Hand-over after my visit to a student robotics team. They need one competition robot a year that takes game balls back out of tall goals: a wheeled base with a lift, and a head that reaches over a goal and fetches a ball from inside it.

**The game**
- The ball is 127 mm across and weighs 115 g. Other balls jam it in, so allow a payload of 0.35 kg at the gripper.
- The goal's rim is 610 mm above the floor. The ball must pass over it with at least 75 mm to spare, its centre at least 150 mm beyond the base's edge.
- The gripper must reach a ball that lies on the floor inside the goal.
- At the start the robot must fit a 457.2 mm cube. Mass: 8.5 kg at most.

**Duty**
- Matches last two minutes, indoors, on a flat, dry floor.
- Full rise of the lift within 5 s. From there, down to the floor within 8 s, and the same back up.
- It drives at 0.4 m/s or more and turns on the spot. It gets shoved, so it must push until its wheels slip.
- A held ball stays held if power fails.
- It makes 20 grabs without outside supply.

**What it must fit**
- The team's kit: 4.6 mm square holes at 12.7 mm pitch, 3.175 mm square shafts, No. 8-32 screws, 24-pitch gears.
- The kit's 7.2 V gearmotors: 100 rpm free and 1.67 N m at stall, or 160 rpm and 1.04 N m with fast gears. A quarter of stall can be held for a match.
- The kit's controller, whose motor outputs run through 4 A breakers.

**The maker** is a general prototype shop with machining, sheet work, welding, printing, woodwork and small castings. Outside suppliers do moulding, extrusion, gear cutting, heat treatment and plating, and there are the usual catalogues.

**Design reasoning**

**Over a 610 mm rim from a 457 mm cube**

The cube and the rim pull against each other. The held ball's underside hangs 135 mm below the head's rails, so the rails must rise to 610 + 75 + 135 = 820 mm. Folded, everything has to lie below 457 mm.

I look at a scissor first, because it folds flat and keeps the head level. One stage is too short. Even with pivots 457 mm apart, at 62 degrees it rises 403 mm above about 182 mm of base, trucks and tracks, which makes 585 mm. Two stages with 381 mm between pivots give 182 + 2 × 381 × sin 62° = 854 mm. Folded to 9 degrees, the rails lie at 304 mm.

The head must also reach sideways. A fixed overhang of 150 mm would break the cube. So I fix the scissor's foot on the goal side and its top pivot on the far side of the head. As the links steepen, the head moves out by 381 × (cos 9.2° − cos 61.9°) = 197 mm. At the top the ball's centre is 174 mm beyond the base's outermost screw heads. Folding brings the head back over the base.

That overhang loads the trucks oddly. Head, grabber and payload weigh about 2.1 kg, or 20 N, and their centre lies about 50 mm on the goal side of the rails' middle. The pivots then stand 24 and 203 mm on the other side. The sliding pair carries 20 × 253 / 180 = 28 N, and the fixed pair is pulled up by 8 N. So every truck hooks under its track's flanges as well as resting on them.

**Torque at the crossing**

I drive the scissor at its lower crossing. The work balance gives load × link length × cosine of the slope. With half the scissor's 1.5 kg, that is 28 N × 0.381 × 0.99 = 10.5 N m from folded, or 5.2 a side. A motor through 12:36 and 12:64 (16:1) gives 0.42 × 16 × 0.95² = 6.1 N m at a torque it can hold. One motor for both sides would be well over its rating, so there are two. Rubber bands between the upper links help, but I don't count on them.

At stall the slow shaft carries 1.67 × 3 × 0.95 = 4.8 N m. The kit's 3.175 mm square shaft would see about 700 MPa in shear. I make this shaft 9 mm round in hardened 42CrMo4, with the last pinion cut on it. A 6.85 mm square on it drops into the kit gear's insert pocket. The last mesh takes 4.8 / 0.006 = 800 N, which is about 160 MPa at a module 1 tooth root 12.7 mm wide. Acetal can't bear that, so the 64-tooth gear is 7075-T6 aluminium, bolted to the outer link. One printed PA12 bearing block, reamed in one jig, sets the distances of the gearbox's three shafts.

**Down the goal and back**

A rigid arm that reaches the floor from above the rim would be longer than the cube. Rope needs no room, so a winch lowers the grabber on two 3 mm ropes, 101.6 mm apart so that the bar doesn't spin. The travel is 720 mm. Each rope runs under a rear pulley, over a front one and down through a bushed hole.

Grabber and payload weigh 0.68 kg, so the winch needs 6.7 N × 12.1 mm = 0.08 N m of the 0.42 its motor can hold. The motor drives the shaft directly, at about 115 mm/s. The winch is worked only at full lift. There the level grabber's tail passes the base with 14 mm to spare; at full payload it tilts, and about 2 mm are left.

Two jaws, geared together, carry 2 mm steel forks that cradle the ball from below. A rubber band and the spring of a small air cylinder close them, and air only opens them. A lost supply therefore leaves the jaws shut.

The valve rides on the grabber. On the base, 1.9 m of hose (some 9 ml at 2.5 mm bore) would fill and empty with each stroke. A stroke with its short tube takes 1.5 ml. The 110 ml reservoir then gives 110 / 1.5 × ln(7/5) = 24.7 strokes between 6 and 4 bar. The valve's clear polycarbonate shelf reaches back behind the ropes and balances the ball.

**Wheels that slip before motors stall**

At about 7.7 kg and a friction of 0.9, the wheels slip at 68 N. Eight fast-geared motors through 36:60 each give 68 × 0.0508 / 8 × 0.6 / 0.86 = 0.30 N m, under a third of stall. Four would need 0.60 N m each, over half of stall, and would soon overheat. All motors of a side are geared to both its wheels, so it steers as a tank does. Free speed is 96 rpm on 101.6 mm wheels, or 0.51 m/s.

**Pieces for one robot**

One robot a year pays for no tooling. Most of the structure is 5052-H32 channel, laser-cut and bent, on the kit's grid. At 1.3 mm thick, the flange holes stay 1.45 mm clear of the bend; at 1.6 mm that shrinks to 0.85 mm and the holes pull. Tracks are 1 mm zinc-plated steel hats. Trucks are printed in PA12, and pulleys and spool cores turned from acetal. The square shafts are sawn from bar. The kit's gears, bearing flats and wheels, the motors, valve and cylinder are bought. Two pairs of leaning guide posts stand on the rails.

**Wiring**

Leads and the air hose run inside the links under cable ties, with a bow at each moving joint. The grabber's hose and lead hang from the upper links' cross beam in a loop of about 0.6 m. Three wheel motors and a lift motor share each of the controller's two breakers. The last two wheel motors and the winch sit on a power expander with its own.

**Assembly and service**

The decks with their motor drivers come first, then the inner drive walls, shafts and wheels, outer walls, end beams and tracks. The lift gearboxes are built on their links before the scissor goes up. The head is built apart, slid onto the upper trucks and pinned by two screws. The ropes are wound on with the winch. Last, the grabber is knotted to them and the leads are tied into the links. The battery has releasable ties.

**Check against the brief**

- Starting cube: met on paper, empty. Folded it is 454.1 × 444.5 × 445.3 mm, not counting the winch's lead, which bulges 0.2 mm further out at a rail's end. With the ball held 3 mm further out and guide posts of 127 mm instead of 114, it would be 457.1 mm long and 457.0 mm high, and a tenth of a millimetre is no building margin. The first robot must still be gauged. With a ball in the jaws it can't fold fully.
- Mass: met on paper. A first estimate was 6.7 kg, and my count of the pieces comes to about 7.7 of the 8.5 allowed; to be weighed.
- Rim: met, with 109 mm to spare. Reach: met, 174 mm.
- Floor: missed inside a goal. The ropes are long enough, but over the rim the hose needs at least 0.63 m between its ties and has about 0.6, so its loop must be made longer. Where the longer loop lies when the lift is down has to be worked out: it must stay inside the cube and off the wheels' gears. Empty, the grabber also tilts, which holds the forks some 17 mm high, so the program lets the winch pay out 720 + 17 = 737 mm, 10.7 of the 14 turns on each spool, and the hose must follow.
- Payload: lift and winch meet it, with 5.2 of 6.1 N m a side and 0.08 of 0.42. The forks' grip, about 3.5 N each against 2 N of push, is to be tested.
- Lift time: met, 105 degrees between links at 37.5 degrees/s, or 2.8 s free and under 4 s loaded.
- Winch time: met, under 7 s each way.
- Speed: met, 0.51 m/s free; at 0.4 the motors still push with about 50 N, far more than rolling takes. Turning: met, with the two sides opposed on omni wheels.
- Pushing: met only in bursts. Three motors at 1.65 A put 5 A through a 4 A breaker, so the driving program must cut a push back after 3 s. For longer pushes a second power expander must take one more wheel motor a side, which leaves 2 × 1.65 = 3.3 A a breaker. Even then 0.30 N m is over the 0.26 that a motor can hold for a match, so pushes must still be timed.
- Ball held without power: to be tested; the band and the cylinder's spring keep the jaws shut. The winch has no brake, so the test must include a grabber that runs down.
- Twenty grabs: met on paper. With one stroke to take each ball and one to drop it, 40 strokes leave 7 × e^(−40 × 1.5 / 110) − 1 = 3.1 bar. That is 24 N on the 10 mm piston, against about 16 N of band and spring.
- Two-minute match: met; even 15 A takes 0.5 of the pack's 3 Ah.
- Kit: met except in the lift's gearboxes. Their slow shafts and crossing pins are 9 mm round, and their last gear pair is module 1, not 24-pitch. The team must be asked whether it takes that.

Weak spots, all still open:
- There are eleven motors. An event that allows ten would refuse the robot. The team must say which it enters; for ten, one wheel motor a side must go, and the other six give 0.40 N m each.
- The lift has no brake and sinks onto its rest posts without power. It can crush fingers, so before anyone reaches in, a loose 4 mm steel pin in each base track must hold it up. The pin goes into the fourth hole behind the post that ends the rise, while the motors still carry the lift at the top, and a washer welded to it 30 mm from its tip stops it there. Its 300 mm handle is bent out over the base's edge, so that no hand is under the lift. The lift then sinks 12 mm, and each sliding truck bears on its pin with 28 × 2 / tan 60° / 2 = 16 N. The track's 1 mm sheet alone would let the pin tip over, so a strip hung 23 mm below the track holds its foot.
- At full rise the centre of gravity is about 330 mm up, so the wheels lift at 152 / 330 = 0.46 g along the driving direction. Toward the goal it is worse: the head and payload shift the centre of gravity about 80 mm that way, so a shove of (195 − 80) / 330 = 0.35 g tips it. The program must ramp the drive gently there. Against a shove that is no help, so the lift must go up only just short of the goal, and come down once the head is clear of it again. The robot drives up alongside the goal with its lift raised, and there a shove can still tip it, so ballast low on the side away from the goal must be worked out.
- The grabber tilts about 15 degrees tail down when empty and 16 nose down at full payload. How far higher rope knots would cut this must be worked out with the shorter tail.
- The open forks pass the ball with only 2 mm a side, so a cylinder of longer stroke must open them wider, and its air be counted.
- The goal's inside width isn't given. Shut on a ball, the grabber is 153 mm wide and about 223 mm long, and the goal's wall must fit between its tail and the base, so it must be tried in a goal. At full payload that gap is only 2 mm, so the tail must be shorter, and its balance worked out anew. The hose's loop can catch on the rim, so the longer one needs a guide.

Open points, not yet in the model that follows:
- These hold up its release: longer hose and its guide, shorter tail and the height of its rope knots, longer cylinder, ballast, the lift's two pins, and the team's answers on the number of motors and the lift's gearboxes.
- The second expander can follow only if the team accepts 3 s pushes; its answer isn't in yet.

design.py (build123d, millimetres) builds the pieces and their assembly, and ends with product, the parts list, where each made piece names the folder of its shop programs. Its other words: bodies: what moves as one, the first standing still; joins: how the copies of a body hold; joints: a tree, each at 0 in the pose drawn; stops: copies that meet at the end of a range; loops: pins that close a linkage; couples: gears, screws, belts and cables; rolls: how it runs on the floor; springs: their two ends; cables: drawn only; order: each copy with the way it comes from, and how far; show: about six seconds of the product at work; along: threaded on before the wire is fixed; bends: pressed aside as the other moves; yearly: how many are made in a year; spec: the ratings, loads, sizes and flows of such a product; drives: what moves each axis; tools: tool points with their payload. Part 1 of 4:

FILE: design.py
"""Competition robot with a descoring head: a four-wheel base, a two-stage scissor lift, and a winch that lowers a grabber into the goal."""

import math
from collections import defaultdict
from contextlib import contextmanager
from itertools import product as every

from build123d import *


# ---------------------------------------------------------------- the kit
P = 12.7  # pitch of the hole grid
HOLE = 4.6  # square holes
T = 1.3  # wall and inner bend radius of the channels; the kit's 1.6 would pull the holes beside a bend
FLANGE = 12.7
NOTCH, NOTCH_EVERY = 1.5, 5  # half the diagonal of the diamonds that mark where to saw or break; holes from one to the next
CORNER = 2  # radius at the ends of flanges and strips
PLATE_T = 1.3  # frame plates, stop plates and rope keepers
STEEL_T = 1.0  # tracks, gussets and strips
TRACK_W, TRACK_CROWN, TRACK_H = 21, 14, 8  # hat section of a slide track; its crown lets the brake's punch in
SHAFT, SHAFT_R = 3.175, 0.4  # 1/8 inch square shaft, and its corners
SQUARE_BORE = 3.25  # slides on the shaft
SCREW_D, SCREW_PITCH, HEAD_D, HEAD_H, SCREW_KEY = 4.166, 0.794, 7.9, 2.2, 2.4  # No. 8-32 button head
MOTOR_SCREW_D, MOTOR_HEAD_D, MOTOR_SCREW_L = 3.505, 6.6, 12.7  # No. 6-32
SCREW_LENGTHS = (6.4, 9.5, 12.7, 15.9, 19.1, 22.2, 25.4, 28.6, 31.8, 34.9, 38.1)
SET_SCREW_L, COUPLER_L = 4.8, 15.9
NUT_AF, NUT_H, LOCKNUT_H, THIN_NUT_H = 8.7, 3.3, 4.5, 2.4
NUTS = {"Nut": NUT_H, "Thin nut": THIN_NUT_H, "Locknut": LOCKNUT_H}
CLEAR = 4.4  # round hole that passes a screw, or lets a shaft turn
PLAY = 0.2  # end play of a shaft or pivot
LEAD_IN = 0.5  # chamfer of bores and shaft ends
FLAT_W, FLAT_H, FLAT_WEB = 9.8, 6.35, 3.2  # bearing flat
NUB, NUB_H, NUB_GAP = 4.5, 1.1, 2.4  # nubs under its end holes locate it in the corners of the square holes
COLLAR_D, COLLAR_L, COLLAR_BORE = 11, 6.35, 4.3
SPACER_D, GEAR_SPACER_D, WIDE_SPACER_D, WASHER_D, WASHER_T = 7.5, 9.5, 12.4, 11, 0.8
STANDOFF_AF, STANDOFF_THREAD = 6.35, 11
MODULE, PRESSURE, BACKLASH = 25.4 / 24, 20, 0.16  # 24 diametral pitch
BIG, SMALL, PINION = 60, 36, 12  # teeth
GEAR_W, GEAR_WALL, GEAR_HUB_D, GEAR_BOSS_D, GEAR_VENT_D, GEAR_VENT_R = 12.7, 2.5, 13, 8.6, 6.4, 21
INSERT, GRIP = 7, 0.08  # square insert of a gear, pressed in flush, and what it is tight by; collars and spacers trap both on the shaft
DRAFT = 1  # of the kit's mouldings
TIE_W, SMALL_TIE_W, TIE_T = 3.6, 2.5, 1.0

# 393 gearmotor: the socket is at the origin of its mounting face, the posts lie along +x
MOTOR_L, MOTOR_W, MOTOR_DEEP, MOTOR_NOSE, MOTOR_CAP = 50, 25, 41, 12, 6.2
MOTOR_POST_D, MOTOR_POST_L, MOTOR_OUT_D, MOTOR_SOCKET = 6.4, 12.2, 7.4, 12
MOTOR_STALL, MOTOR_RATED, MOTOR_SPEED, MESH = 1.67, 0.42, 600, 0.95  # N m, N m, degrees a second, efficiency of a gear pair
FAST = 1.6  # the wheel motors have the 393's high-speed gears inside
TAG, TAG_IN = (20, 19, 0.2), 2  # the label on a wheel motor's end, and its distance from the case's face

# slide truck: it bears on the track's flanges at z = 0, and its lug stands on +z
TRUCK_FLOOR, TRUCK_WALL, TRUCK_PLAY, TRUCK_FLARE = 3.2, 2.6, 0.4, 0.8
HOOK_L, HOOK_IN, HOOK_T = 8, 8.3, 2.4
LUG_T, LUG_H, LUG_R, LUG_BASE = 4, 22.5, 6, 13
FOOT_TRUCK_L, FOOT_LUG_Y = 34, 15.2  # a foot truck's lug stands aside, close against its link
BASE_PIN, HEAD_PIN = 1.5 * P, 2 * P  # from the lug to the screw that fixes a truck
TRUCKS = {  # ends and hooks along x, the lug's y, and screw holes
    "Truck": ((-15, 32), (-8, 25), 0, (BASE_PIN, HEAD_PIN)),
    "Foot truck": ((-FOOT_TRUCK_L / 2, FOOT_TRUCK_L / 2), (-10, 10), FOOT_LUG_Y, ()),
}

# ---------------------------------------------------------------- base
WHEEL_R, HUB_L, HUB_R = 50.8, 26, 36  # 4 inch omni wheel
ROLLERS, ROLLER_R, ROLLER_L, WHEEL_RIM = 9, 6.2, 22, (40, 16)  # in each of its two rows; radius and width of the rim
INNER_X, OUTER_X = 11.5 * P, 17.5 * P  # outer faces of the drive rails' webs
RAIL_Z = WHEEL_R + 2 * P  # middle of the drive rails; the axles are in their lowest row
RAIL_BOTTOM, RAIL_TOP = RAIL_Z - 2.5 * P, RAIL_Z + 2.5 * P
WALL_Z, WALL_TOP = RAIL_Z + 5 * P, RAIL_TOP + 5 * P
MOTORS_Y = (3 * P, 6 * P)  # four in a row on each inner wall, at its middle height
WHEEL_AT, IDLER_AT, STEP_AT = (12 * P, WHEEL_R), (7 * P, WHEEL_R), (MOTORS_Y[0], WALL_Z - 4 * P)  # y, z of the 60-tooth gears under them
DRIVE_GEAR_GAP, WHEEL_GAP, HAND_GEAR_X = P, 2.6, 124.6  # from the inner bearings to the gears, and from there to the wheel; the gear between the right motors
END_BEAM_Y, BASE_TRACK_Y = 15 * P, 9 * P
CONTROLLER_AT, BATTERY_AT = (P, 2 * P), (P, -6 * P)  # x, y; each lies on a deck of its own
CASE_L, CASE_W, CASE_H, CASE_R, CASE_EDGE, HUMP = 114, 97, 20, 6, 2, (58, 34, 5)  # Cortex controller
CASE_SCREWS, WELL_D, WELL_Z, PORT_DEEP = (6 * P, 4 * P), 9.4, 10, 2
PORT_Y, SENSOR_PORTS, SENSOR_PITCH, MOTOR_PORTS, MOTOR_PITCH = 39, 20, 4.5, 10, 8
PLUG, PLUG_H, PLUG_KEY, PLUG_PLAY = (2.6, 7.8), 14, 1.2, 0.25  # a tab at pin 1 keys it to its slot in the lid
PIN, PIN_L, PIN_PITCH, CONTACT_GRIP = 0.64, 6, 2.54, 0.02  # its three pins; what a socket's contacts give
NOSES = {"Battery": (8.8, 3.8, 5), "USB": (4.5, 12, 9)}  # the part of a plug that enters its socket
GRIPS = {"Lead": (*PLUG, PLUG_H), "Battery": (10.2, 5.2, 12), "USB": (8, 16, 14)}  # and the part that stands out
POWER_AT, USB_AT, BACKUP_AT, LAMPS_AT = (45, 7), (-44, 7), (-45, -9), [(x, -24) for x in (-8, 0, 8)]
SLIDER_AT, SLIDER = (47, -9), (8, 5, 4)  # its power switch
EXPANDER_AT = (-13 * P, RAIL_Z + P / 2)  # y, z of the power expander, on the right inner rail under the near end beam
EXPANDER, EXPANDER_POWER_AT, EXPANDER_LAMP_AT = (89, 45), (25, 0), (-25, 0)  # its case is as high as the controller's
EXPANDER_SCREWS = [(k * 3 * P, k * P / 2) for k in (-1, 1)]
EXPANDER_CHANNELS, CHANNEL_Y = 4, 13  # their inputs lie in a row at -y, and their outputs at +y
POWER_WIRES, THIN_WIRES = (5, 2.4), (2 * PIN_PITCH, 1.4)  # pitch and diameter
BATTERY, BACKUP, DRIVER, KEY = (135, 46, 24), (48.5, 26.5, 17.5), (38, 17, 9), (70, 23, 9)
CELL_L, CELL_WAIST, CELL_SEAM = 43, 17, (1.6, 0.8)  # two sticks of three sub-C cells; their film sinks in between the sticks, and where cells meet
KEY_AT, KEY_PAD = (154, -20), (36, 9, 2)  # on a strip of hook-and-loop tape
TANK_D, TANK_L, TANK_END = 35, 160, 215

# ---------------------------------------------------------------- lift
LINK_HOLES, LINK_L, RISE = 32, 30 * P, 49  # pivots lie in the links' middle row; RISE is their slope as drawn
DRIVEN_Y, UPPER_Y, OUTER_Y = 109.7, 9.5 * P, 135  # faces of the webs: inner lower, inner upper, and all outer links
HEAD_TRACK_Y = 10 * P
FOOT_X, FOOT_Z = -13.5 * P, RAIL_TOP + TRACK_H + LUG_H  # the fixed lower pivot
SPAN, STAGE = LINK_L * math.cos(math.radians(RISE)), LINK_L * math.sin(math.radians(RISE))
STOP_X = -P  # a post in each base track ends the rise
PIN_STRIP_X, PIN_STRIP_GAP = (0, 2 * P), 22.8  # screws and spacers of a strip under each base track; its last hole steadies the loose pin that holds the lift up for service
REST_L, REST_U = 35, 3.5 * P  # folded, the outer upper links lie on posts of the lower ones
LOWER_TIES_U, UPPER_TIES_U = (-8 * P, -4.5 * P), {1: (-12 * P,), -1: (-12 * P, -3 * P, 9 * P)}  # cable ties round the inner links
FESTOON_Y = 6 * P  # the tie on the lift beam from which the grabber's lines hang
GEAR_GAP, JACK_U, LIFT_MOTOR_U = 3 * P, 3 * P, 5 * P  # link to gear plate; shafts along the link
PLATE_Y, JACK_Y = DRIVEN_Y - T - GEAR_GAP, OUTER_Y - 0.8  # face of the gear plate; outer end of the jack shaft
LIFT_STACK = PLATE_Y + FLAT_H + PLAY  # where the collars begin
JOURNAL, JOURNAL_BORE, JOURNAL_HOLE, TAIL_D = 9, 9.2, 9.3, 4.25  # of the jack shaft and the crossing pin: in their bearing, through the link, and in a bearing flat
JACK_SEAT, JACK_SEAT_R = 6.85, 1  # square that carries the 36-tooth gear
LIFT_MODULE, LIFT_TEETH, JACK_SHIFT, LIFT_SHIFT = 1, 64, 0.3, -0.2  # the last mesh is hobbed; its profile shifts bring it to three holes' distance
LIFT_BORE, LIFT_BOLT_R, LIFT_VENT_D, LIFT_VENT_R = 9.05, 2 * P, 16, 19  # of the lift gear
BOSS_D, BOSS_H, GEAR_BEARING_U = 14, {0: OUTER_Y - GEAR_W - PLAY - DRIVEN_Y, JACK_U: 10.6}, [k * P for k in (-1, 1, 2, 4, 6)]  # gear bearing and its screws
LARGE_COLLAR_D, LARGE_COLLAR_BORE = 16, 9.1
TIES_U, BEAM_U, BAND_U = (-6 * P, 11 * P), -7.5 * P, 12 * P  # cross ties, lift beam and band posts along their links
BAND_W, BAND_T, BAND_POST = 3.2, 1.6, 11
POT = (35, 20, 12)

# ---------------------------------------------------------------- head: x from the rails' middle, z from their underside
TOP_PIVOT_X = 16 * P
HEAD_AT = Vector(FOOT_X + SPAN - TOP_PIVOT_X, 0, FOOT_Z + 2 * STAGE + LUG_H + TRACK_H + FLANGE)
HEAD_RAIL_Y, PULLEY_BEAM_X, WINCH_X, BRACE_X = 11.5 * P, -10 * P, 7 * P, 3 * P
BEAM_TOP = 2 * FLANGE  # of the pulley beam
AXIS_Z, ROPE_Y, BRACKET_Y = 3.5 * P, 4 * P, 8.5 * P
PULLEYS_X = (-11 * P, -7 * P)
PULLEY_D, PULLEY_CORE, PULLEY_W, PULLEY_RIM, PULLEY_FLOOR = 27, 15, 9.5, 1.2, 3.2
WINCH_SHAFT_L, SPOOL_Y, CORE_D, CORE_L, HAND_GEAR_Y = 295, 48.3, 16, 2 * P, 141
ROPE_D, ROPE_LAYERS, DROP = 3, (8, 6), 720  # turns in each layer; travel, from the top of the lift to a ball on the floor; empty, the controller pays out 17 more, for the grabber's tilt
ROPE_STEP = 2.6  # from layer to layer
SLEEVE_T, SLEEVE_R, SLEEVE_W, SLEEVE_TAB, SLEEVE_KNEE, SLEEVE_END = 0.8, 34, 53, 10, 4, 50  # END: degrees below the rear
PILLOW_EAR, PILLOW_T, PILLOW_W, PILLOW_R, PILLOW_Z = 10.5, 3.2, 6, 5.5, 6.35
PILLOW_POCKET = (9, 2.2, 2.6)  # cored out underneath
KEEPER_W, KEEPER_GAP = 7.4, P  # a strip, and the spacers that hold it off the pulley beam
GUSSET_TURNS = {"Gusset": 0, "Far gusset": 15}  # of the short leg, about its first screw
GUIDE_L, GUIDE_FOOT, GUIDE_SEAT, GUIDE_PLATE = 9 * P, 3.2, 18, 24.5  # standoff, its foot, and their place on the bracket's slope
GUIDE_T = T
GUIDES = {  # side, the bracket's ends along x, the middle of the two standoffs, height of the bend, lean, and skew of the strip
    "Near": (-1, (-2 * P, 1.5 * P), P / 2, 34, 23, 12),
    "Far": (1, (-1.5 * P, P / 2), -P / 2, 33, 46, 8),
}
BUSH_BORE, BUSH_RIM, BUSH_BARB, BUSH_L = 3.4, (7.5, 1), 0.4, 3.6  # keeps a rope off the edges of its hole
SWITCH, SWITCH_LOW, SWITCH_Y, BLADE_T, BLADE_PRESS = (22, 8.4, 9.6), 4.8, 2.5 * P, 0.3, 2.5
SEAT_Z = BEAM_TOP - FLANGE - PLATE_T  # two plates under the beam stop the raised grabber short of the switch's case, and level it
HOSE_D, TUBE_D, LEAD_D, LOOP_R = 4, 2, 2.5, 10  # air hose, the tube beyond the valve, leads, and the slack tie in front of the pulley beam
RAIL_TIES_X, LINE_TIES_X = (11 * P, 17 * P), (-6 * P, 2 * P)  # ties on the near rail, and under the far one

# ---------------------------------------------------------------- grabber, in the head's sizes
KNOT_X, JAW_Y, JAW_Z = -12 * P, 1.5 * P, SEAT_Z - 1.5 * P
BAR_BACK = KNOT_X + P
BALL_AT, BALL_R, GOLD = Vector(-203, 0, -70), 65, (1 + math.sqrt(5)) / 2
JAW_GEAR_X, ARM_T, ARM_TAB, JAW_OPEN = -135, 2, 17, 16
PADDLE_SLOPE = math.degrees(math.atan(1 / GOLD))  # each paddle cradles the ball from below, round one of its pentagons
PADDLE_AT, PADDLE_T, PADDLE_RIM, PADDLE_SCREW_X = 59, 2, 8, -147  # from the ball's centre to the paddle's face
PIN_Y, PIN_Z, JAW_BAND_Z, JAW_BAND_T = 44, JAW_Z - 36, JAW_Z - 50, 1.1
RAM_RATED, RAM_PEAK, JAW_BAND_PULL = 25, 40, 10  # N at the rod: at 4 and at 6 bar, and what the band takes of it with the jaws open
RAM_D, RAM_L, RAM_ROD, RAM_EYE_R, RAM_EYE_W = 12.4, 66, 4, 5, 8  # air cylinder of 10 bore and 20 stroke
RAM_PORT, RAM_SPARE = (11.5, 11), 2  # its push-in port; the stroke that is left when the jaws are on the ball
TAIL_T, TAIL_Y, TAIL_FRONT = 1.5, 63, -116  # two clear plates reach back from the bar, and overlap in a shelf: thickness, their walls' inner faces, the shelf's front
TAIL_TAB_Y, TAIL_TAB_Z, TAIL_SCREW_Y = 52, (-13, 9.5), 4.5 * P  # the tab by which each is screwed to the bar
SHELF_Z = -47  # where they meet
TAILS = {  # side, and the shelf's corners, from the wall's rear end round to the front
    "Far": (1, [(-102, 41), (-81, 33), (-81, -15), (-104, -15)]),
    "Near": (-1, [(-60, -61.5), (-44, -61.5), (-44, -12), (-64, 8), (-104, 8)]),
}
TAIL_BAR_AT, TAIL_BAR_HOLES, TAIL_BAR_SCREWS = (-50, -4 * P), 6, (-P / 2, 2.5 * P)  # a perforated angle stiffens the shelf's rear edge
VALVE, VALVE_AT, VALVE_TURN, VALVE_SCREWS, VALVE_THREAD = (30, 12, 14), (-92, -3), 48, 14, 7.5  # the valve stands on the overlap, and its screws join the plates
SHELF_TIE_AT = (-76, -28)  # takes the pull of the hose and the lead

X, Y, Z = Vector(1, 0, 0), Vector(0, 1, 0), Vector(0, 0, 1)
FROM_FLOOR = (Align.CENTER, Align.CENTER, Align.MIN)


def polar(r, degrees):
    return r * math.cos(math.radians(degrees)), r * math.sin(math.radians(degrees))


# ================================================================ sheet metal
def notches(holes):
    """Where a channel's edges and bends are marked."""
    return [(k - holes / 2) * P for k in range(NOTCH_EVERY, holes, NOTCH_EVERY)]


def bent_diamond():
    """A diamond that was cut on a bend's line opens outward, along z from the bend's axis."""
    with BuildPart() as part:
        for r in (T / 2, 2.5 * T):
            with BuildSketch(Plane.XY.offset(r)):
                Polygon((NOTCH, 0), (0, 1.05 * r), (-NOTCH, 0), (0, -1.05 * r), align=None)
        loft(ruled=True)
    return part.part


def channel(wide, holes, rows=1):
    """Kit channel along x: the web's outer face lies on z = 0, and the flanges stand up, with so many rows of holes."""
    width, length, flange = wide * P, holes * P, rows * FLANGE
    with BuildPart() as part:
        with BuildSketch(Plane.YZ):
            with Locations((0, flange)):
                RectangleRounded(width, 2 * flange, 2 * T)
                RectangleRounded(width - 2 * T, 2 * (flange - T), T, mode=Mode.SUBTRACT)
            Rectangle(width, flange, align=(Align.CENTER, Align.MIN), mode=Mode.INTERSECT)
        extrude(amount=length / 2, both=True)
        fillet(part.edges().filter_by(Axis.Y).group_by(Axis.Z)[-1], CORNER)
        with BuildSketch():
            with GridLocations(P, P, holes, wide):
                Rectangle(HOLE, HOLE)
            if wide == 2:  # the narrow channel has a middle row, half a pitch on
                with GridLocations(P, P, holes - 1, 1):
                    Rectangle(HOLE, HOLE)
        extrude(amount=T, mode=Mode.SUBTRACT)
        with BuildSketch(Plane.XZ):
            with Locations((0, flange / 2)), GridLocations(P, P, holes, rows):
                Rectangle(HOLE, HOLE)
        extrude(amount=width, both=True, mode=Mode.SUBTRACT)
        if marks := notches(holes):
            with BuildSketch(Plane.XZ):
                with Locations(*[(x, flange) for x in marks]):
                    RegularPolygon(NOTCH, 4)
            extrude(amount=width, both=True, mode=Mode.SUBTRACT)
            with Locations(*[Plane((x, side * (width / 2 - 2 * T), 2 * T), X, (0, side, -1)) for x in marks for side in (-1, 1)]):
                add(bent_diamond(), mode=Mode.SUBTRACT)
    return part.part


CHANNELS = {  # holes across and along
    "Head rail": (2, 35), "Link": (2, LINK_HOLES), "Gear plate": (2, 14), "Grabber bar": (2, 10, 2), "Cheek": (2, 5), "Winch bracket": (4, 5),
    "Long beam": (5, 35), "Short beam": (5, 25), "Lift beam": (5, 19), "Gear wall": (5, 15),
}


def make_driven_link():
    """A link with round holes for the crossing pin and the jack shaft"""
    with BuildPart() as part:
        add(channel(*CHANNELS["Link"]))
        with Locations(*[(u, 0) for u in BOSS_H]):
            Cylinder(JOURNAL_HOLE / 2, T, align=FROM_FLOOR, mode=Mode.SUBTRACT)
    return part.part


def make_head_rail():
    return channel(*CHANNELS["Head rail"])


def make_link():
    return channel(*CHANNELS["Link"])


def make_gear_plate():
    return channel(*CHANNELS["Gear plate"])


def make_grabber_bar():
    return channel(*CHANNELS["Grabber bar"])


def make_cheek():
    return channel(*CHANNELS["Cheek"])


def make_winch_bracket():
    return channel(*CHANNELS["Winch bracket"])


def make_long_beam():
    return channel(*CHANNELS["Long beam"])


def make_short_beam():
    return channel(*CHANNELS["Short beam"])


def make_lift_beam():
    return channel(*CHANNELS["Lift beam"])


def make_gear_wall():
    return channel(*CHANNELS["Gear wall"])


def hat(holes):
    """Steel slide track along x: the crown's outer face lies on z = 0, the flanges end at z = TRACK_H."""
    t, side = STEEL_T, TRACK_CROWN / 2
    with BuildPart() as part:
        with BuildSketch(Plane.YZ) as section:
            Polygon((0, 0), (side, 0), (side, TRACK_H - t), (TRACK_W / 2, TRACK_H - t), (TRACK_W / 2, TRACK_H), (side - t, TRACK_H), (side - t, t), (0, t), align=None)
            for corner, radius in (((side, 0), 2 * t), ((side - t, t), t), ((side, TRACK_H - t), t), ((side - t, TRACK_H), 2 * t)):
                fillet(section.vertices().sort_by_distance(corner)[0], radius)
            mirror(about=Plane.YZ)
        extrude(amount=holes * P / 2, both=True)
        with BuildSketch():
            with GridLocations(P, P, holes, 1):
                Rectangle(HOLE, HOLE)
        extrude(amount=t, mode=Mode.SUBTRACT)
    return part.part


TRACKS = {"Track": 35, "Cross brace": 17}


def make_track():
    return hat(TRACKS["Track"])


def make_cross_brace():
    return hat(TRACKS["Cross brace"])


PLATES = {"Frame plate": (6, 2), "Stop plate": (5, 2)}  # holes


def plate(along, across):
    with BuildPart() as part:
        with BuildSketch():
            Rectangle(along * P, across * P)
            with GridLocations(P, P, along, across):
                Rectangle(HOLE, HOLE, mode=Mode.SUBTRACT)
        extrude(amount=PLATE_T)
    return part.part


def make_frame_plate():
    return plate(*PLATES["Frame plate"])


def make_stop_plate():
    return plate(*PLATES["Stop plate"])


STRIP_HOLES = 4


def make_guide_strip():
    with BuildPart() as part:
        with BuildSketch():
            RectangleRounded(STRIP_HOLES * P, P, CORNER)
            with GridLocations(P, P, STRIP_HOLES, 1):
                Rectangle(HOLE, HOLE, mode=Mode.SUBTRACT)
            with GridLocations(P, P, STRIP_HOLES - 1, 2):
                RegularPolygon(NOTCH, 4, mode=Mode.SUBTRACT)
        extrude(amount=STEEL_T)
    return part.part


def gusset(turn):
    """The knee is at the origin, one leg runs along +x, and the other reaches the hole two pitches back and one aside of that leg's first."""
    first = P / sum(polar(1, turn))
    slant, half, angle = (P + polar(first, turn)[1]) * math.sqrt(2), P / 2, 135 - turn
    knee = half * math.tan(math.radians(90 - angle / 2))
    with BuildPart() as part:
        with BuildSketch() as plan:
            tip, end, across = first + P + half, Vector(polar(slant + half, angle)), Vector(polar(half, angle - 90))
            Polygon((-knee, -half), (tip, -half), (tip, half), (knee, half), end + across, end - across, align=None)
            fillet(plan.vertices(), 1.5 * CORNER)
            with Locations((first, 0), (first + P, 0), polar(slant, angle), polar(slant - P, angle), *[(0, 0)] * (slant > 1.5 * P)):
                Circle(HOLE / 2, mode=Mode.SUBTRACT)
        extrude(amount=STEEL_T)
    return part.part


def make_gusset():
    return gusset(GUSSET_TURNS["Gusset"])


def make_far_gusset():
    return gusset(GUSSET_TURNS["Far gusset"])


def guide_seats(which):
    """Where the two standoffs stand on a bracket's slope."""
    side, _, middle, _, _, skew = GUIDES[which]
    return [Vector(-side * middle, GUIDE_SEAT) + Vector(polar(-side * k * P / 2, skew)) for k in (-1, 1)]


def staggered(which, first):
    """Three staggered rows of holes across a guide bracket, from the row at first; those on its sawn ends are halved."""
    side, (left, right) = GUIDES[which][:2]
    return [Vector(-side * x, first + row * P / 2) for row in range(3) for k in range(-3, 3) if left - 1 < (x := (k + row % 2 / 2) * P) < right + 1]


def slope_holes(which):
    seats = guide_seats(which)
    return [*seats, *[at for at in staggered(which, GUIDE_SEAT - P) if min((at - seat).length for seat in seats) > HOLE]]


def guide_bracket(which):
    """A piece of perforated stock. Its leg stands on z = 0 with its back on y = 0, and is bent over toward +y into a slope that falls by the guide's lean."""
    side, ends, middle, high, lean, _ = GUIDES[which]
    slope = guide_slope(which)
    with BuildPart() as part:
        with BuildSketch(Plane.YZ.offset(-side * sum(ends) / 2)):
            with BuildLine():
                top, down = Vector(slope.origin.Y, slope.origin.Z), Vector(polar(1, -lean))
                inward, centre = Vector(polar(GUIDE_T, -90 - lean)), Vector(2 * GUIDE_T, high - 2 * GUIDE_T)
                Polyline((0, centre.Y), (0, 0), (GUIDE_T, 0), (GUIDE_T, centre.Y))
                RadiusArc((GUIDE_T, centre.Y), top + inward, GUIDE_T)
                Polyline(top + inward, top + inward + down * GUIDE_PLATE, top + down * GUIDE_PLATE, top)
                RadiusArc((0, centre.Y), top, 2 * GUIDE_T)
            make_face()
        extrude(amount=(ends[1] - ends[0]) / 2, both=True)
        with BuildSketch(slope):
            with Locations(*slope_holes(which)):
                Rectangle(HOLE, HOLE)
        extrude(amount=-GUIDE_T, mode=Mode.SUBTRACT)
        with BuildSketch(Plane.XZ):
            with Locations(*staggered(which, P / 2)):
                Rectangle(HOLE, HOLE)
        extrude(amount=-GUIDE_T, mode=Mode.SUBTRACT)
        if which == "Near":
            with Locations(Plane((middle, centre.X, centre.Y), X, (0, *polar(1, 135 - lean / 2)))):
                add(bent_diamond(), mode=Mode.SUBTRACT)
    return part.part


def guide_slope(which):
    """The top face of a guide bracket, from where its bend ends."""
    high, lean = GUIDES[which][3:5]
    out = Vector(0, *polar(1, 90 - lean))
    return Plane(Vector(0, 2 * GUIDE_T, high - 2 * GUIDE_T) + out * 2 * GUIDE_T, X, out)


def make_near_guide_bracket():
    return guide_bracket("Near")


def make_far_guide_bracket():
    return guide_bracket("Far")


def make_rope_keeper():
    """A strip that guards the front of a pulley block."""
    with BuildPart() as part:
        with BuildSketch():
            RectangleRounded(2 * P + KEEPER_W, KEEPER_W, CORNER)
            with GridLocations(2 * P, P, 2, 1):
                Circle(CLEAR / 2, mode=Mode.SUBTRACT)
        extrude(amount=PLATE_T)
    return part.part


def make_tail_bar():
    """Kit angle along x: one leg lies on z = 0, and the other stands up at +y."""
    half = P / 2
    with BuildPart() as part:
        with BuildSketch(Plane.YZ) as section:
            Polygon((-half, 0), (half, 0), (half, P), (half - T, P), (half - T, T), (-half, T), align=None)
            for corner, radius in (((half, 0), 2 * T), ((half - T, T), T)):
                fillet(section.vertices().sort_by_distance(corner)[0], radius)
        extrude(amount=TAIL_BAR_HOLES * half, both=True)
        with Locations((0, 0, 0), Location((0, half, half), (90, 0, 0))), GridLocations(P, P, TAIL_BAR_HOLES, 1):
            Box(HOLE, HOLE, T, align=FROM_FLOOR, mode=Mode.SUBTRACT)
    return part.part


def on_arm(y, z):
    """A point of the far jaw in its arm's plane: the shaft is the origin, and +x is square to the paddle."""
    return Vector(y - JAW_Y, z - JAW_Z).rotate(Axis.Z, PADDLE_SLOPE)


ARM_REACH, ARM_DROP, _ = on_arm(0, BALL_AT.Z) + (PADDLE_AT, 0)  # to the paddle's face, and to its middle
ARM_SCREW_Z = PADDLE_SCREW_X - JAW_GEAR_X + ARM_T
ARM_HUB, PADDLE_TAIL = 7, 2 * P
PADDLE_TIP, PADDLE_TIP_R = 2.4, 1  # the tine tapers, so that the folded robot stays within the 18 inch starting cube
ARM_TOP, ARM_BOTTOM = ARM_DROP + PADDLE_TAIL / 2, ARM_DROP - PADDLE_TAIL / 2  # of the tab
ARM_HOLES = [*[on_arm(JAW_Y, JAW_Z + k * P) for k in (-1, 0, 1)], on_arm(PIN_Y, PIN_Z), on_arm(PIN_Y, JAW_BAND_Z)]  # gear bolts and shaft, cylinder pin and band post


def arm_outline(reach):
    """Corners of a jaw arm's plate, out to its bent tab."""
    inside, outside, top, root = JAW_Y - ARM_HUB, JAW_Y + ARM_HUB, JAW_Z + P + 6, ARM_REACH - 12
    hub = [(PIN_Y + ARM_HUB, JAW_BAND_Z - ARM_HUB), (PIN_Y + ARM_HUB, PIN_Z + ARM_HUB), (outside, JAW_Z - P / 2), (outside, top), (inside, top), (inside, JAW_Z - 2 * P), (outside, JAW_BAND_Z)]
    return [(reach, ARM_TOP), (root, ARM_TOP), *[on_arm(*at) for at in hub], (root, ARM_BOTTOM), (reach, ARM_BOTTOM)]


def make_far_jaw_arm():
    """Bolted to its gear about the origin."""
    with BuildPart() as part:
        with BuildSketch() as plan:
            Polygon(*arm_outline(ARM_REACH - 2 * ARM_T), align=None)
            fillet(plan.vertices().sort_by(Axis.X)[:-2], 4)
            with Locations(*ARM_HOLES):
                Circle(CLEAR / 2, mode=Mode.SUBTRACT)
        extrude(amount=ARM_T)
        with BuildSketch(Plane.XZ.offset(-ARM_TOP)):
            with Locations((ARM_REACH - 2 * ARM_T, -ARM_T)):
                Circle(2 * ARM_T)
                Circle(ARM_T, mode=Mode.SUBTRACT)
                Rectangle(2 * ARM_T, 2 * ARM_T, align=Align.MIN, mode=Mode.INTERSECT)
            with Locations((ARM_REACH, -ARM_T)):
                Rectangle(ARM_T, ARM_TAB - ARM_T, align=Align.MAX)
        extrude(amount=PADDLE_TAIL)
        with BuildSketch(Plane.YZ.offset(ARM_REACH)):
            with Locations((ARM_DROP, ARM_SCREW_Z)), GridLocations(P, P, 2, 1):
                Circle(CLEAR / 2)
        extrude(amount=-ARM_T, mode=Mode.SUBTRACT)
    return part.part


def make_near_jaw_arm():
    with BuildPart() as part:
        add(mirror(make_far_jaw_arm(), about=Plane.YZ, mode=Mode.PRIVATE))
    return part.part


def ball_corners():
    """The 60 corners of the game ball, with a pentagon toward each paddle."""
    tips = [Vector(*(0, a * GOLD, b)[k:], *(0, a * GOLD, b)[:k]) for a, b in every((-1, 1), repeat=2) for k in range(3)]
    return [(a * 2 + b).normalized() * BALL_R for a, b in every(tips, repeat=2) if 1.9 < (a - b).length < 2.1]


def paddle_axis(side):
    return Vector(0, *polar(1, side * -PADDLE_SLOPE)) * side


def paddle_window():
    """Radius at which a paddle's face meets the ball's edges."""
    axis = paddle_axis(1)
    first, second = sorted({(round(c.dot(axis), 3), round(c.cross(axis).length, 3)) for c in ball_corners()}, reverse=True)[:2]
    return first[1] + (second[1] - first[1]) * (first[0] - PADDLE_AT) / (first[0] - second[0])


def make_paddle():
    """A fork, open toward +y, in which the ball lies."""
    window, screws, tail = paddle_window(), PADDLE_SCREW_X - BALL_AT.X, PADDLE_TAIL / 2
    outer, heel = window + PADDLE_RIM, Vector(screws + P / 2, -tail)
    tangent = -math.degrees(math.atan(tail / heel.X) + math.acos(outer / heel.length))
    with BuildPart() as part:
        with BuildSketch() as plan:
            Circle(outer)
            Rectangle(2 * outer, outer, align=(Align.CENTER, Align.MIN), mode=Mode.SUBTRACT)
            Polygon((0, 0), polar(outer, tangent), heel, (heel.X, tail), (window, tail), align=None)
            Circle(window, mode=Mode.SUBTRACT)
            with Locations((-window - PADDLE_TIP, 0)):
                Rectangle(PADDLE_RIM, 2 * outer, align=(Align.MAX, Align.CENTER), mode=Mode.SUBTRACT)
            fillet(plan.vertices().filter_by(lambda corner: corner.Y > 1 or corner.X > screws), CORNER)
            fillet(plan.vertices().filter_by(lambda corner: corner.X < -window / 2), PADDLE_TIP_R)
            with Locations((screws, 0)), GridLocations(P, P, 1, 2):
                Circle(CLEAR / 2, mode=Mode.SUBTRACT)
        extrude(amount=PADDLE_T)
    return part.part


# ================================================================ clear sheet
TAIL_FOLD_X, TAIL_FOLD_Y = BAR_BACK + 2 * TAIL_T, TAIL_Y - TAIL_T  # where the bends end, along the wall and across the tab and the shelf
TAIL_SCREWS_Z = (JAW_Z, JAW_Z + P)


def shelf_z(which):
    """The underside of a plate's shelf: the far one lies on the near one."""
    return SHELF_Z - TAIL_T * (which == "Near")


def tail_wall(which):
    """Corners of a tail plate's wall, in x and z; it slants down behind the jaws."""
    rear, fold, (low, high) = TAILS[which][1][0][0], shelf_z(which) + 2 * TAIL_T, TAIL_TAB_Z
    return [(TAIL_FOLD_X, high), (TAIL_FOLD_X, low), (TAIL_FOLD_X + 2, low), (TAIL_FRONT, fold + 3), (TAIL_FRONT, fold), (rear, fold), (rear, fold + 5), (TAIL_FOLD_X + 2, high)]


def shelf(which):
    """The plan of a tail plate's shelf, up to its bend."""
    side, corners = TAILS[which]
    rim = [(corners[0][0], side * TAIL_FOLD_Y)] * (corners[0][1] != side * TAIL_FOLD_Y) + [*corners, (TAIL_FRONT, side * TAIL_FOLD_Y)]
    with BuildSketch() as plan:
        Polygon(*rim[::-side], align=None)
        fillet(plan.vertices().filter_by(lambda corner: corner.X > corners[0][0] or side * corner.Y < TAIL_FOLD_Y - 1), CORNER)
        with Locations(Location(VALVE_AT, VALVE_TURN)), GridLocations(VALVE_SCREWS, P, 2, 1):
            Circle(CLEAR / 2, mode=Mode.SUBTRACT)
        if which == "Near":
            with Locations(TAIL_BAR_AT), Locations(*[(0, y) for y in TAIL_BAR_SCREWS]):
                Circle(CLEAR / 2, mode=Mode.SUBTRACT)
            with Locations(SHELF_TIE_AT), GridLocations(P, P, 2, 1):
                Rectangle(HOLE, HOLE, mode=Mode.SUBTRACT)
    return plan.sketch


def tail_plate(which):
    """A tab on the grabber's bar, a wall beside the jaws, and half of the shelf behind them; in the head's coordinates."""
    (side, corners), (low, high), t = TAILS[which], TAIL_TAB_Z, TAIL_T
    outward = Align.MIN if side > 0 else Align.MAX
    with BuildPart() as part:
        with BuildSketch(Plane.XZ.offset(-side * TAIL_Y)):
            Polygon(*tail_wall(which), align=None)
        extrude(amount=-side * t)
        with BuildSketch(Plane.XY.offset(low)):
            with Locations((TAIL_FOLD_X, side * TAIL_FOLD_Y)):
                Circle(2 * t)
                Circle(t, mode=Mode.SUBTRACT)
                Rectangle(2 * t, 2 * t, align=(Align.MAX, outward), mode=Mode.INTERSECT)
            with Locations((BAR_BACK, side * TAIL_TAB_Y)):
                Rectangle(t, TAIL_FOLD_Y - TAIL_TAB_Y, align=(Align.MIN, outward))
        extrude(amount=high - low)
        with BuildSketch(Plane.YZ.offset(TAIL_FRONT)):
            with Locations((side * TAIL_FOLD_Y, shelf_z(which) + 2 * t)):
                Circle(2 * t)
                Circle(t, mode=Mode.SUBTRACT)
                Rectangle(2 * t, 2 * t, align=(outward, Align.MAX), mode=Mode.INTERSECT)
        extrude(amount=corners[0][0] - TAIL_FRONT)
        with BuildSketch(Plane.XY.offset(shelf_z(which))):
            add(shelf(which))
        extrude(amount=t)
        with BuildSketch(Plane.YZ.offset(BAR_BACK)):
            with Locations(*[(side * TAIL_SCREW_Y, z) for z in TAIL_SCREWS_Z]):
                Circle(CLEAR / 2)
        extrude(amount=t, mode=Mode.SUBTRACT)
    return part.part


def make_far_tail_plate():
    return tail_plate("Far")


def make_near_tail_plate():
    return tail_plate("Near")


SLEEVE_Z = 4 * P - AXIS_Z  # the tab's underside, above the winch's axis
SLEEVE_FLAT = 2  # straight between the knee and the curl


def sleeve_knee():
    """Centre of the knee between the sleeve's tab and its curl, and the angle that it turns."""
    reach = math.hypot(SLEEVE_R + SLEEVE_T + SLEEVE_KNEE, SLEEVE_FLAT)
    z = SLEEVE_Z + SLEEVE_T + SLEEVE_KNEE
    return Vector(-math.sqrt(reach**2 - z**2), z), math.degrees(math.acos(z / reach) - math.asin(SLEEVE_FLAT / reach))


def make_spool_sleeve():
    """A tab on the cross brace that curls over the spool, whose axis is y."""
    knee, turn = sleeve_knee()
    start = BRACE_X - WINCH_X - SLEEVE_TAB
    with BuildPart() as part:
        with BuildSketch(Plane.XZ):
            with BuildLine():
                ends = []
                for t in (0, SLEEVE_T):
                    r = SLEEVE_KNEE + SLEEVE_T - t
                    Line((start, SLEEVE_Z + t), knee - (0, r))
                    bend = CenterArc(knee, r, -90, turn)
                    Line(bend @ 1, polar(SLEEVE_R + t, 90 + turn))
                    ends.append(CenterArc((0, 0), SLEEVE_R + t, -SLEEVE_END, 90 + turn + SLEEVE_END) @ 0)
                Line(*ends)
                Line((start, SLEEVE_Z), (start, SLEEVE_Z + SLEEVE_T))
            make_face()
        extrude(amount=SLEEVE_W / 2, both=True)
        with Locations(*[(BRACE_X - WINCH_X, k * P, SLEEVE_Z) for k in (-1, 1)]):
            Cylinder(CLEAR / 2, SLEEVE_T, align=FROM_FLOOR, mode=Mode.SUBTRACT)
    return part.part


# ================================================================ gears, bearings and trucks
def teeth_outline(teeth, module=MODULE, shift=0):
    """Involute teeth; the first stands a quarter pitch off x, so that two like gears mesh with their holes in line."""
    pitch = module * teeth / 2
    base, root, tip = pitch * math.cos(math.radians(PRESSURE)), pitch + (shift - 1.25) * module, pitch + (shift + 1) * module
    involute = lambda r: math.degrees(math.tan(a := math.acos(min(base / r, 1))) - a)
    thicker = shift * module * math.tan(math.radians(PRESSURE)) - BACKLASH / 4
    half = lambda r: 90 / teeth + math.degrees(thicker / pitch) + involute(pitch) - involute(r)
    foot = max(base, root)
    with BuildSketch() as tooth:
        with BuildLine():
            for side in (-1, 1):
                ThreePointArc(*[polar(r, side * half(r)) for r in (foot, (foot + tip) / 2, tip)])
                Line(polar(root - 1, side * half(foot)), polar(foot, side * half(foot)))
            for r, angle in ((tip, half(tip)), (root - 1, half(foot))):
                Line(polar(r, -angle), polar(r, angle))
        make_face()
    with BuildSketch() as outline:
        Circle(root)
        with PolarLocations(0, teeth, 90 / teeth):
            add(tooth.sketch)
    return outline.sketch


def gear(teeth):
    """Rim, web, hub and four bolt bosses, alike on both sides of z = 0."""
    rim = MODULE * (teeth / 2 - 1.25) - GEAR_WALL
    deep = (GEAR_W - GEAR_WALL) / 2
    lean = deep * math.tan(math.radians(DRAFT))
    with BuildPart() as pocket:
        Cone(rim - lean, rim, deep, align=FROM_FLOOR)
        Cone(GEAR_HUB_D / 2 + lean, GEAR_HUB_D / 2, deep, align=FROM_FLOOR, mode=Mode.SUBTRACT)
        with PolarLocations(P, 4):
            Cone(GEAR_BOSS_D / 2 + lean, GEAR_BOSS_D / 2, deep, align=FROM_FLOOR, mode=Mode.SUBTRACT)
    with BuildSketch() as face:
        add(teeth_outline(teeth))
        RectangleRounded(INSERT - GRIP, INSERT - GRIP, 1, mode=Mode.SUBTRACT)
        with PolarLocations(P, 4):
            Circle(CLEAR / 2, mode=Mode.SUBTRACT)
        if teeth == BIG:
            with PolarLocations(GEAR_VENT_R, 8, 22.5):
                Circle(GEAR_VENT_D / 2, mode=Mode.SUBTRACT)
    with BuildPart() as part:
        extrude(face.sketch, amount=GEAR_W / 2, both=True)
        with Locations(Pos(Z * GEAR_WALL / 2), Rot(X=180) * Pos(Z * GEAR_WALL / 2)):
            add(pocket.part, mode=Mode.SUBTRACT)
        chamfer(part.faces().filter_by(Axis.Z).edges().filter_by(lambda edge: max(abs(edge.center().X), abs(edge.center().Y)) < INSERT / 2 + PLAY), LEAD_IN)
    return part.part


def make_large_gear():
    return gear(BIG)


def make_small_gear():
    return gear(SMALL)


SINTER_EDGE, SINTER_LAND = 0.4, 0.15  # a pressed chamfer ends in a land, so that the punch has no feather edge
SINTER_MOUTH = SQUARE_BORE + 2 * (SINTER_EDGE + SINTER_LAND)


def sintered_bore():
    with BuildPart() as bore:
        with BuildSketch(Plane.XY.offset(GEAR_W / 2)):
            Rectangle(SINTER_MOUTH, SINTER_MOUTH)
        extrude(amount=-SINTER_EDGE, taper=45)
        Box(SQUARE_BORE, SQUARE_BORE, GEAR_W / 2, align=FROM_FLOOR)
        mirror(about=Plane.XY)
    return bore.part


def make_gear_insert():
    with BuildPart() as part:
        with BuildSketch():
            RectangleRounded(INSERT, INSERT, 1)
        extrude(amount=GEAR_W / 2 - SINTER_EDGE)
        with BuildSketch(Plane.XY.offset(GEAR_W / 2 - SINTER_EDGE)):
            RectangleRounded(INSERT - 2 * SINTER_LAND, INSERT - 2 * SINTER_LAND, 1 - SINTER_LAND)
        extrude(amount=SINTER_EDGE, taper=45)
        mirror(about=Plane.XY)
        add(sintered_bore(), mode=Mode.SUBTRACT)
    return part.part


def make_pinion():
    with BuildPart() as part:
        extrude(teeth_outline(PINION), amount=GEAR_W / 2, both=True)
        add(sintered_bore(), mode=Mode.SUBTRACT)
    return part.part


def make_lift_gear():
    """Bolted to the outer link, on the crossing pin"""
    with BuildPart() as part:
        extrude(teeth_outline(LIFT_TEETH, LIFT_MODULE, LIFT_SHIFT), amount=GEAR_W / 2, both=True)
        with PolarLocations(LIFT_BOLT_R, 2):
            Cylinder(CLEAR / 2, GEAR_W, mode=Mode.SUBTRACT)
        with PolarLocations(LIFT_VENT_R, 6, 30):
            Cylinder(LIFT_VENT_D / 2, GEAR_W, mode=Mode.SUBTRACT)
        Cylinder(LIFT_BORE / 2, GEAR_W, mode=Mode.SUBTRACT)
        add(countersinks(LIFT_BORE + 2 * LEAD_IN, GEAR_W), mode=Mode.SUBTRACT)
    return part.part


def nubs():
    """Four corners of a tapered square peg, below z = 0; the hole passes between them."""
    with BuildPart() as part:
        with BuildSketch():
            Rectangle(NUB, NUB)
        extrude(amount=-NUB_H, taper=4)
        with PolarLocations(0, 2, angular_range=180):
            Box(NUB, NUB_GAP, 2 * NUB_H, mode=Mode.SUBTRACT)
    return part.part


def flared_hole(d, top):
    """Through a bearing and its nubs, with a lead-in at the top."""
    with BuildPart() as hole:
        with BuildSketch(Plane.XZ):
            Polygon((0, -NUB_H), (d / 2, -NUB_H), (d / 2, top - LEAD_IN), (d / 2 + LEAD_IN, top), (0, top), align=None)
        revolve(axis=Axis.Z)
    return hole.part


FLAT_EDGE = 1.1  # its foot is chamfered to clear a channel's bend


def make_bearing_flat():
    with BuildPart() as part:
        with BuildSketch(Plane.XY.offset(FLAT_EDGE)) as plan:
            SlotCenterToCenter(2 * P, FLAT_W)
        extrude(plan.sketch, amount=-FLAT_EDGE, taper=45)
        extrude(plan.sketch, amount=FLAT_WEB - FLAT_EDGE, taper=DRAFT)
        with Locations((0, 0, FLAT_WEB)), GridLocations(P, P, 3, 1):
            Cone(FLAT_W / 2 - 0.15, FLAT_W / 2 - 0.5, FLAT_H - FLAT_WEB, align=FROM_FLOOR)
        with GridLocations(2 * P, P, 2, 1):
            add(nubs())
        with GridLocations(P, P, 3, 1):
            add(flared_hole(CLEAR, FLAT_H), mode=Mode.SUBTRACT)
    return part.part


def make_gear_bearing():
    """One piece sets the distances of a lift gearbox's three shafts."""
    first, last = GEAR_BEARING_U[0], GEAR_BEARING_U[-1]
    small = [(u, 0) for u in (*GEAR_BEARING_U, LIFT_MOTOR_U)]
    with BuildPart() as part:
        with BuildSketch():
            with Locations(((first + last) / 2, 0)):
                SlotCenterToCenter(last - first, BOSS_D + 1)
        extrude(amount=FLAT_H)
        with Locations(*small[:-1]):
            add(nubs())
        with Locations(*small):
            add(flared_hole(CLEAR, FLAT_H), mode=Mode.SUBTRACT)
        for u, high in BOSS_H.items():
            with Locations((u, 0)):
                Cylinder(BOSS_D / 2, high, align=FROM_FLOOR)
                add(flared_hole(JOURNAL_BORE, high), mode=Mode.SUBTRACT)
    return part.part


def pillow_pocket():
    with BuildPart() as pocket:
        with BuildSketch():
            SlotOverall(*PILLOW_POCKET[:2])
        extrude(amount=PILLOW_POCKET[2], taper=DRAFT)
    return pocket.part


def make_pillow_block():
    with BuildPart() as part:
        with BuildSketch():
            Rectangle(2 * P, PILLOW_W)
            with GridLocations(2 * P, P, 2, 1):
                Circle(PILLOW_EAR / 2)
        extrude(amount=PILLOW_T, taper=DRAFT)
        with BuildPart():
            with BuildSketch(Plane.XZ):
                with Locations((0, PILLOW_Z)):
                    Circle(PILLOW_R)
                Polygon((-PILLOW_R - 1, 0), (PILLOW_R + 1, 0), (PILLOW_R, PILLOW_Z), (-PILLOW_R, PILLOW_Z), align=None)
            extrude(amount=PILLOW_W, both=True)
            with BuildSketch():
                Rectangle(2 * P, PILLOW_W)
            extrude(amount=P, taper=DRAFT, mode=Mode.INTERSECT)
        with GridLocations(2 * P, P, 2, 1):
            Cylinder(CLEAR / 2, PILLOW_T, align=FROM_FLOOR, mode=Mode.SUBTRACT)
        with Locations(Plane.XZ), Locations((0, PILLOW_Z)):
            Cylinder(CLEAR / 2, PILLOW_W, mode=Mode.SUBTRACT)
        add(pillow_pocket(), mode=Mode.SUBTRACT)
    return part.part


TRUCK_SLOT, HOOK_TOP = TRACK_W / 2 + TRUCK_PLAY, -STEEL_T - TRUCK_PLAY


def truck_mouths(ends):
    """Floor and walls flare at both ends, and lead the track in."""
    low = HOOK_TOP - HOOK_T - 1
    with BuildPart() as flares:
        for end, inward in zip(ends, (1, -1)):
            with BuildSketch(Plane.YZ.offset(end)):
                with Locations((0, low / 2)):
                    Rectangle(2 * (TRUCK_SLOT + TRUCK_FLARE), 2 * TRUCK_FLARE - low)
            extrude(amount=inward * TRUCK_FLARE, taper=45)
    return flares.part

def truck(ends, hooks, lug_y, holes):
    """Rides on a track's flanges, and hooks round them; its lug is the bearing of a link's pivot."""
    length, side = ends[1] - ends[0], TRUCK_SLOT + TRUCK_WALL
    with BuildPart() as part:
        with BuildSketch():
            with Locations((ends[0], -side)):
                Rectangle(length, side + max(side, lug_y + LUG_T / 2), align=Align.MIN)
        extrude(amount=TRUCK_FLOOR)
        with BuildSketch():
            with Locations((sum(ends) / 2, 0)), GridLocations(P, 2 * side - TRUCK_WALL, 1, 2):
                Rectangle(length, TRUCK_WALL)
        extrude(amount=HOOK_TOP - HOOK_T)
        add(truck_mouths(ends), mode=Mode.SUBTRACT)
        for y in (-HOOK_IN, TRUCK_SLOT + 1):
            with BuildSketch(Plane.XZ.offset(-y)) as hook:
                with Locations(*[(x, HOOK_TOP - HOOK_T / 2) for x in hooks]):
                    Rectangle(HOOK_L, HOOK_T)
                chamfer(hook.vertices().group_by(Axis.Y)[-1], TRUCK_FLARE)
            extrude(amount=TRUCK_SLOT + 1 - HOOK_IN)
        with BuildSketch(Plane.XZ.offset(-lug_y)):
            x, z = polar(LUG_R, 20)
            Polygon((-LUG_BASE, TRUCK_FLOOR), (LUG_BASE, TRUCK_FLOOR), (x, LUG_H + z), (-x, LUG_H + z), align=None)
            with Locations((0, LUG_H)):
                Circle(LUG_R)
                Circle(CLEAR / 2, mode=Mode.SUBTRACT)
        extrude(amount=LUG_T / 2, both=True)
        for x in holes:
            with Locations((x, 0)):
                Cylinder(CLEAR / 2, TRUCK_FLOOR, align=FROM_FLOOR, mode=Mode.SUBTRACT)
    return part.part


def make_truck():
    return truck(*TRUCKS["Truck"])


def make_foot_truck():
    return truck(*TRUCKS["Foot truck"])


# ================================================================ turned and sawn pieces
SHAFT_TIP = SHAFT - 0.6  # both ends are coned to this


def shaft(length):
    with BuildPart() as part:
        with BuildSketch():
            RectangleRounded(SHAFT, SHAFT, SHAFT_R)
        extrude(amount=length)
        with BuildSketch(Plane.XZ):
            tip, cone = SHAFT_TIP / 2, SHAFT - SHAFT_TIP / 2
            Polygon((0, 0), (tip, 0), (SHAFT, cone), (SHAFT, length - cone), (tip, length), (0, length), align=None)
        revolve(axis=Axis.Z, mode=Mode.INTERSECT)
    return part.part


SHAFTS = {"Jaw shaft": 4 * P, "Pinion shaft": 5 * P, "Pulley shaft": 6 * P, "Axle": 7 * P, "Long pulley shaft": 8 * P, "Long axle": 9 * P, "Winch shaft": WINCH_SHAFT_L}


def make_jaw_shaft():
    return shaft(SHAFTS["Jaw shaft"])


def make_pinion_shaft():
    return shaft(SHAFTS["Pinion shaft"])


def make_pulley_shaft():
    return shaft(SHAFTS["Pulley shaft"])


def stepped(*steps):
    """Half section of a shaft from z = 0, by the diameter and the end of each step; every step has a lead-in."""
    corners, start = [(0, 0), (steps[0][0] / 2 - LEAD_IN, 0)], LEAD_IN
    for d, end in steps:
        corners += [(d / 2, start), (d / 2, end - LEAD_IN), (d / 2 - LEAD_IN, end)]
        start = end
    return [*corners, (0, start)]


JACK_STEPS = (JOURNAL, JACK_Y - LIFT_STACK - COLLAR_L), (TAIL_D, JACK_Y - PLATE_Y + 2 * T)
PIN_STEPS = (JOURNAL, OUTER_Y - LIFT_STACK), (TAIL_D, OUTER_Y - PLATE_Y + T + POT[2])


def make_jack_shaft():
    """The last pinion is cut on its shaft."""
    with BuildPart() as part:
        with BuildSketch(Plane.XZ):
            Polygon(*stepped(*JACK_STEPS), align=None)
        revolve(axis=Axis.Z)
        extrude(teeth_outline(PINION, LIFT_MODULE, JACK_SHIFT), amount=GEAR_W)
        with BuildSketch(Plane.XY.offset(JACK_STEPS[0][1])):
            Circle(JOURNAL)
            RectangleRounded(JACK_SEAT, JACK_SEAT, JACK_SEAT_R, mode=Mode.SUBTRACT)
        extrude(amount=-GEAR_W, mode=Mode.SUBTRACT)
    return part.part


def make_crossing_pin():
    """Pivot of the lower links, screwed to the outer one."""
    with BuildPart() as part:
        with BuildSketch(Plane.XZ):
            Polygon(*stepped(*PIN_STEPS), align=None)
        revolve(axis=Axis.Z)
        Cylinder(SCREW_D / 2, STANDOFF_THREAD, align=FROM_FLOOR, mode=Mode.SUBTRACT)
        with BuildSketch(Plane.XY.offset(PIN_STEPS[1][1])):
            Circle(TAIL_D)
            RectangleRounded(SHAFT, SHAFT, SHAFT_R, mode=Mode.SUBTRACT)
        extrude(amount=-POT[2], mode=Mode.SUBTRACT)
    return part.part


def make_axle():
    return shaft(SHAFTS["Axle"])


def make_long_axle():
    return shaft(SHAFTS["Long axle"])


def make_long_pulley_shaft():
    return shaft(SHAFTS["Long pulley shaft"])


def make_winch_shaft():
    return shaft(SHAFTS["Winch shaft"])


def standoff(length):
    """1/4 inch hexagon, tapped No. 8-32 at both ends."""
    with BuildPart() as part:
        with BuildSketch():
            RegularPolygon(STANDOFF_AF / 2, 6, major_radius=False)
        extrude(amount=length)
        with Locations((0, 0, 0), (0, 0, length - STANDOFF_THREAD)):
            Cylinder(SCREW_D / 2, STANDOFF_THREAD, align=FROM_FLOOR, mode=Mode.SUBTRACT)
    return part.part


STANDOFFS = {"Rest post": REST_L, "Standoff": GEAR_GAP, "Guide standoff": GUIDE_L, "Cross tie": 2 * (DRIVEN_Y - T)}


def make_rest_post():
    return standoff(STANDOFFS["Rest post"])


def make_standoff():
    return standoff(STANDOFFS["Standoff"])


def make_guide_standoff():
    return standoff(STANDOFFS["Guide standoff"])


def make_cross_tie():
    return standoff(STANDOFFS["Cross tie"])


EDGE, SQUARE_MOUTH = 0.4, 5.2  # chamfer of turned pieces; countersink that leads into a square bore
COLLARS = {"Collar": (COLLAR_D, COLLAR_BORE), "Large collar": (LARGE_COLLAR_D, LARGE_COLLAR_BORE)}


def countersinks(d, length):
    """The lead-ins at both ends of a bore that lies about z = 0."""
    with BuildPart() as cones:
        with Locations((0, 0, length / 2)):
            Cone(1, d / 2, d / 2 - 1, align=(Align.CENTER, Align.CENTER, Align.MAX))
        mirror(about=Plane.XY)
    return cones.part


def shaft_collar(d, bore):
    with BuildPart() as part:
        Cylinder(d / 2, COLLAR_L, align=FROM_FLOOR)
        Cylinder(bore / 2, COLLAR_L, align=FROM_FLOOR, mode=Mode.SUBTRACT)
        chamfer(part.edges().filter_by(GeomType.CIRCLE), EDGE)
        with Locations(Plane((0, 0, COLLAR_L / 2), z_dir=X)):
            Cylinder(SCREW_D / 2, d, align=FROM_FLOOR, mode=Mode.SUBTRACT)
    return part.part


def make_collar():
    return shaft_collar(*COLLARS["Collar"])


def make_large_collar():
    return shaft_collar(*COLLARS["Large collar"])


def make_pulley():
    with BuildPart() as part:
        with BuildSketch(Plane.XZ):
            half = [(0, PULLEY_W / 2), (PULLEY_D / 2, PULLEY_W / 2), (PULLEY_D / 2, PULLEY_W / 2 - PULLEY_RIM), (PULLEY_CORE / 2, PULLEY_FLOOR / 2)]
            Polygon(*[(r, -z) for r, z in half], *half[::-1], align=None)
        revolve(axis=Axis.Z)
        Box(SQUARE_BORE, SQUARE_BORE, PULLEY_W, mode=Mode.SUBTRACT)
        add(countersinks(SQUARE_MOUTH, PULLEY_W), mode=Mode.SUBTRACT)
    return part.part


ANCHOR_D, ANCHOR_AT = 3.2, (5, 3.2)  # cross hole for the rope's knotted end: off the axis, and from the core's end


def make_spool_core():
    with BuildPart() as part:
        Cylinder(CORE_D / 2, CORE_L)
        chamfer(part.edges().filter_by(GeomType.CIRCLE), EDGE)
        Box(SQUARE_BORE, SQUARE_BORE, CORE_L, mode=Mode.SUBTRACT)
        add(countersinks(SQUARE_MOUTH, CORE_L), mode=Mode.SUBTRACT)
        with Locations(Plane((ANCHOR_AT[0], 0, ANCHOR_AT[1] - CORE_L / 2), z_dir=Y)):
            Cylinder(ANCHOR_D / 2, CORE_D, mode=Mode.SUBTRACT)
    return part.part


# ================================================================ bought pieces
SENSOR_X = [(k - (SENSOR_PORTS - 1) / 2) * SENSOR_PITCH for k in range(SENSOR_PORTS)]  # 8 analogue, then 12 digital
MOTOR_X = [(k - (MOTOR_PORTS - 1) / 2) * MOTOR_PITCH for k in range(MOTOR_PORTS)]  # the first and the last have H-bridges
SOCKETS = {"Lead": [*[(x, PORT_Y) for x in SENSOR_X], *[(x, -PORT_Y) for x in MOTOR_X], BACKUP_AT], "Battery": [POWER_AT], "USB": [USB_AT]}  # pin 1 of a lead looks toward y = 0
CHANNEL_X = [((EXPANDER_CHANNELS - 1) / 2 - k) * MOTOR_PITCH for k in range(EXPANDER_CHANNELS)]  # A to D
EXPANDER_SOCKETS = {"Lead": list(every(CHANNEL_X, (-CHANNEL_Y, CHANNEL_Y))), "Battery": [EXPANDER_POWER_AT]}


def socket(kind):
    """A recess above z = 0 that guides a plug, with a notch for a lead's key, and the contacts below it."""
    with BuildPart() as hollow:
        with BuildSketch():
            Rectangle(*[side + 2 * PLUG_PLAY for side in GRIPS[kind][:2]])
            if kind == "Lead":
                with Locations((0, PLUG[1] / 2)):
                    Rectangle(PLUG_KEY + 2 * PLUG_PLAY, 2 * (PLUG_KEY + PLUG_PLAY))
        extrude(amount=PORT_DEEP)
        add(nose(kind, CONTACT_GRIP))
    return hollow.part


def make_controller():
    """The kit's controller; its switch and all its sockets are drawn on top"""
    with BuildPart() as part:
        with BuildSketch():
            RectangleRounded(CASE_L, CASE_W, CASE_R)
        extrude(amount=CASE_H)
        fillet(part.edges().group_by(Axis.Z)[-1], CASE_EDGE)
        with BuildSketch(Plane.XY.offset(CASE_H)):
            RectangleRounded(*HUMP[:2], CASE_R)
        extrude(amount=HUMP[2], taper=25)
        with Locations((*SLIDER_AT, CASE_H)):
            Box(*SLIDER, align=FROM_FLOOR)
        with Locations(*[(x, y, CASE_H) for x, y in LAMPS_AT]):
            Cylinder(1.5, 1)
        with Locations((0, 0, CASE_H)), GridLocations(*CASE_SCREWS, 2, 2):
            CounterBoreHole(CLEAR / 2, WELL_D / 2, CASE_H - WELL_Z)
        for kind, places in SOCKETS.items():
            with Locations(*[Location((x, y, CASE_H - PORT_DEEP), 180 * (y == PORT_Y)) for x, y in places]):
                add(socket(kind), mode=Mode.SUBTRACT)
    return part.part
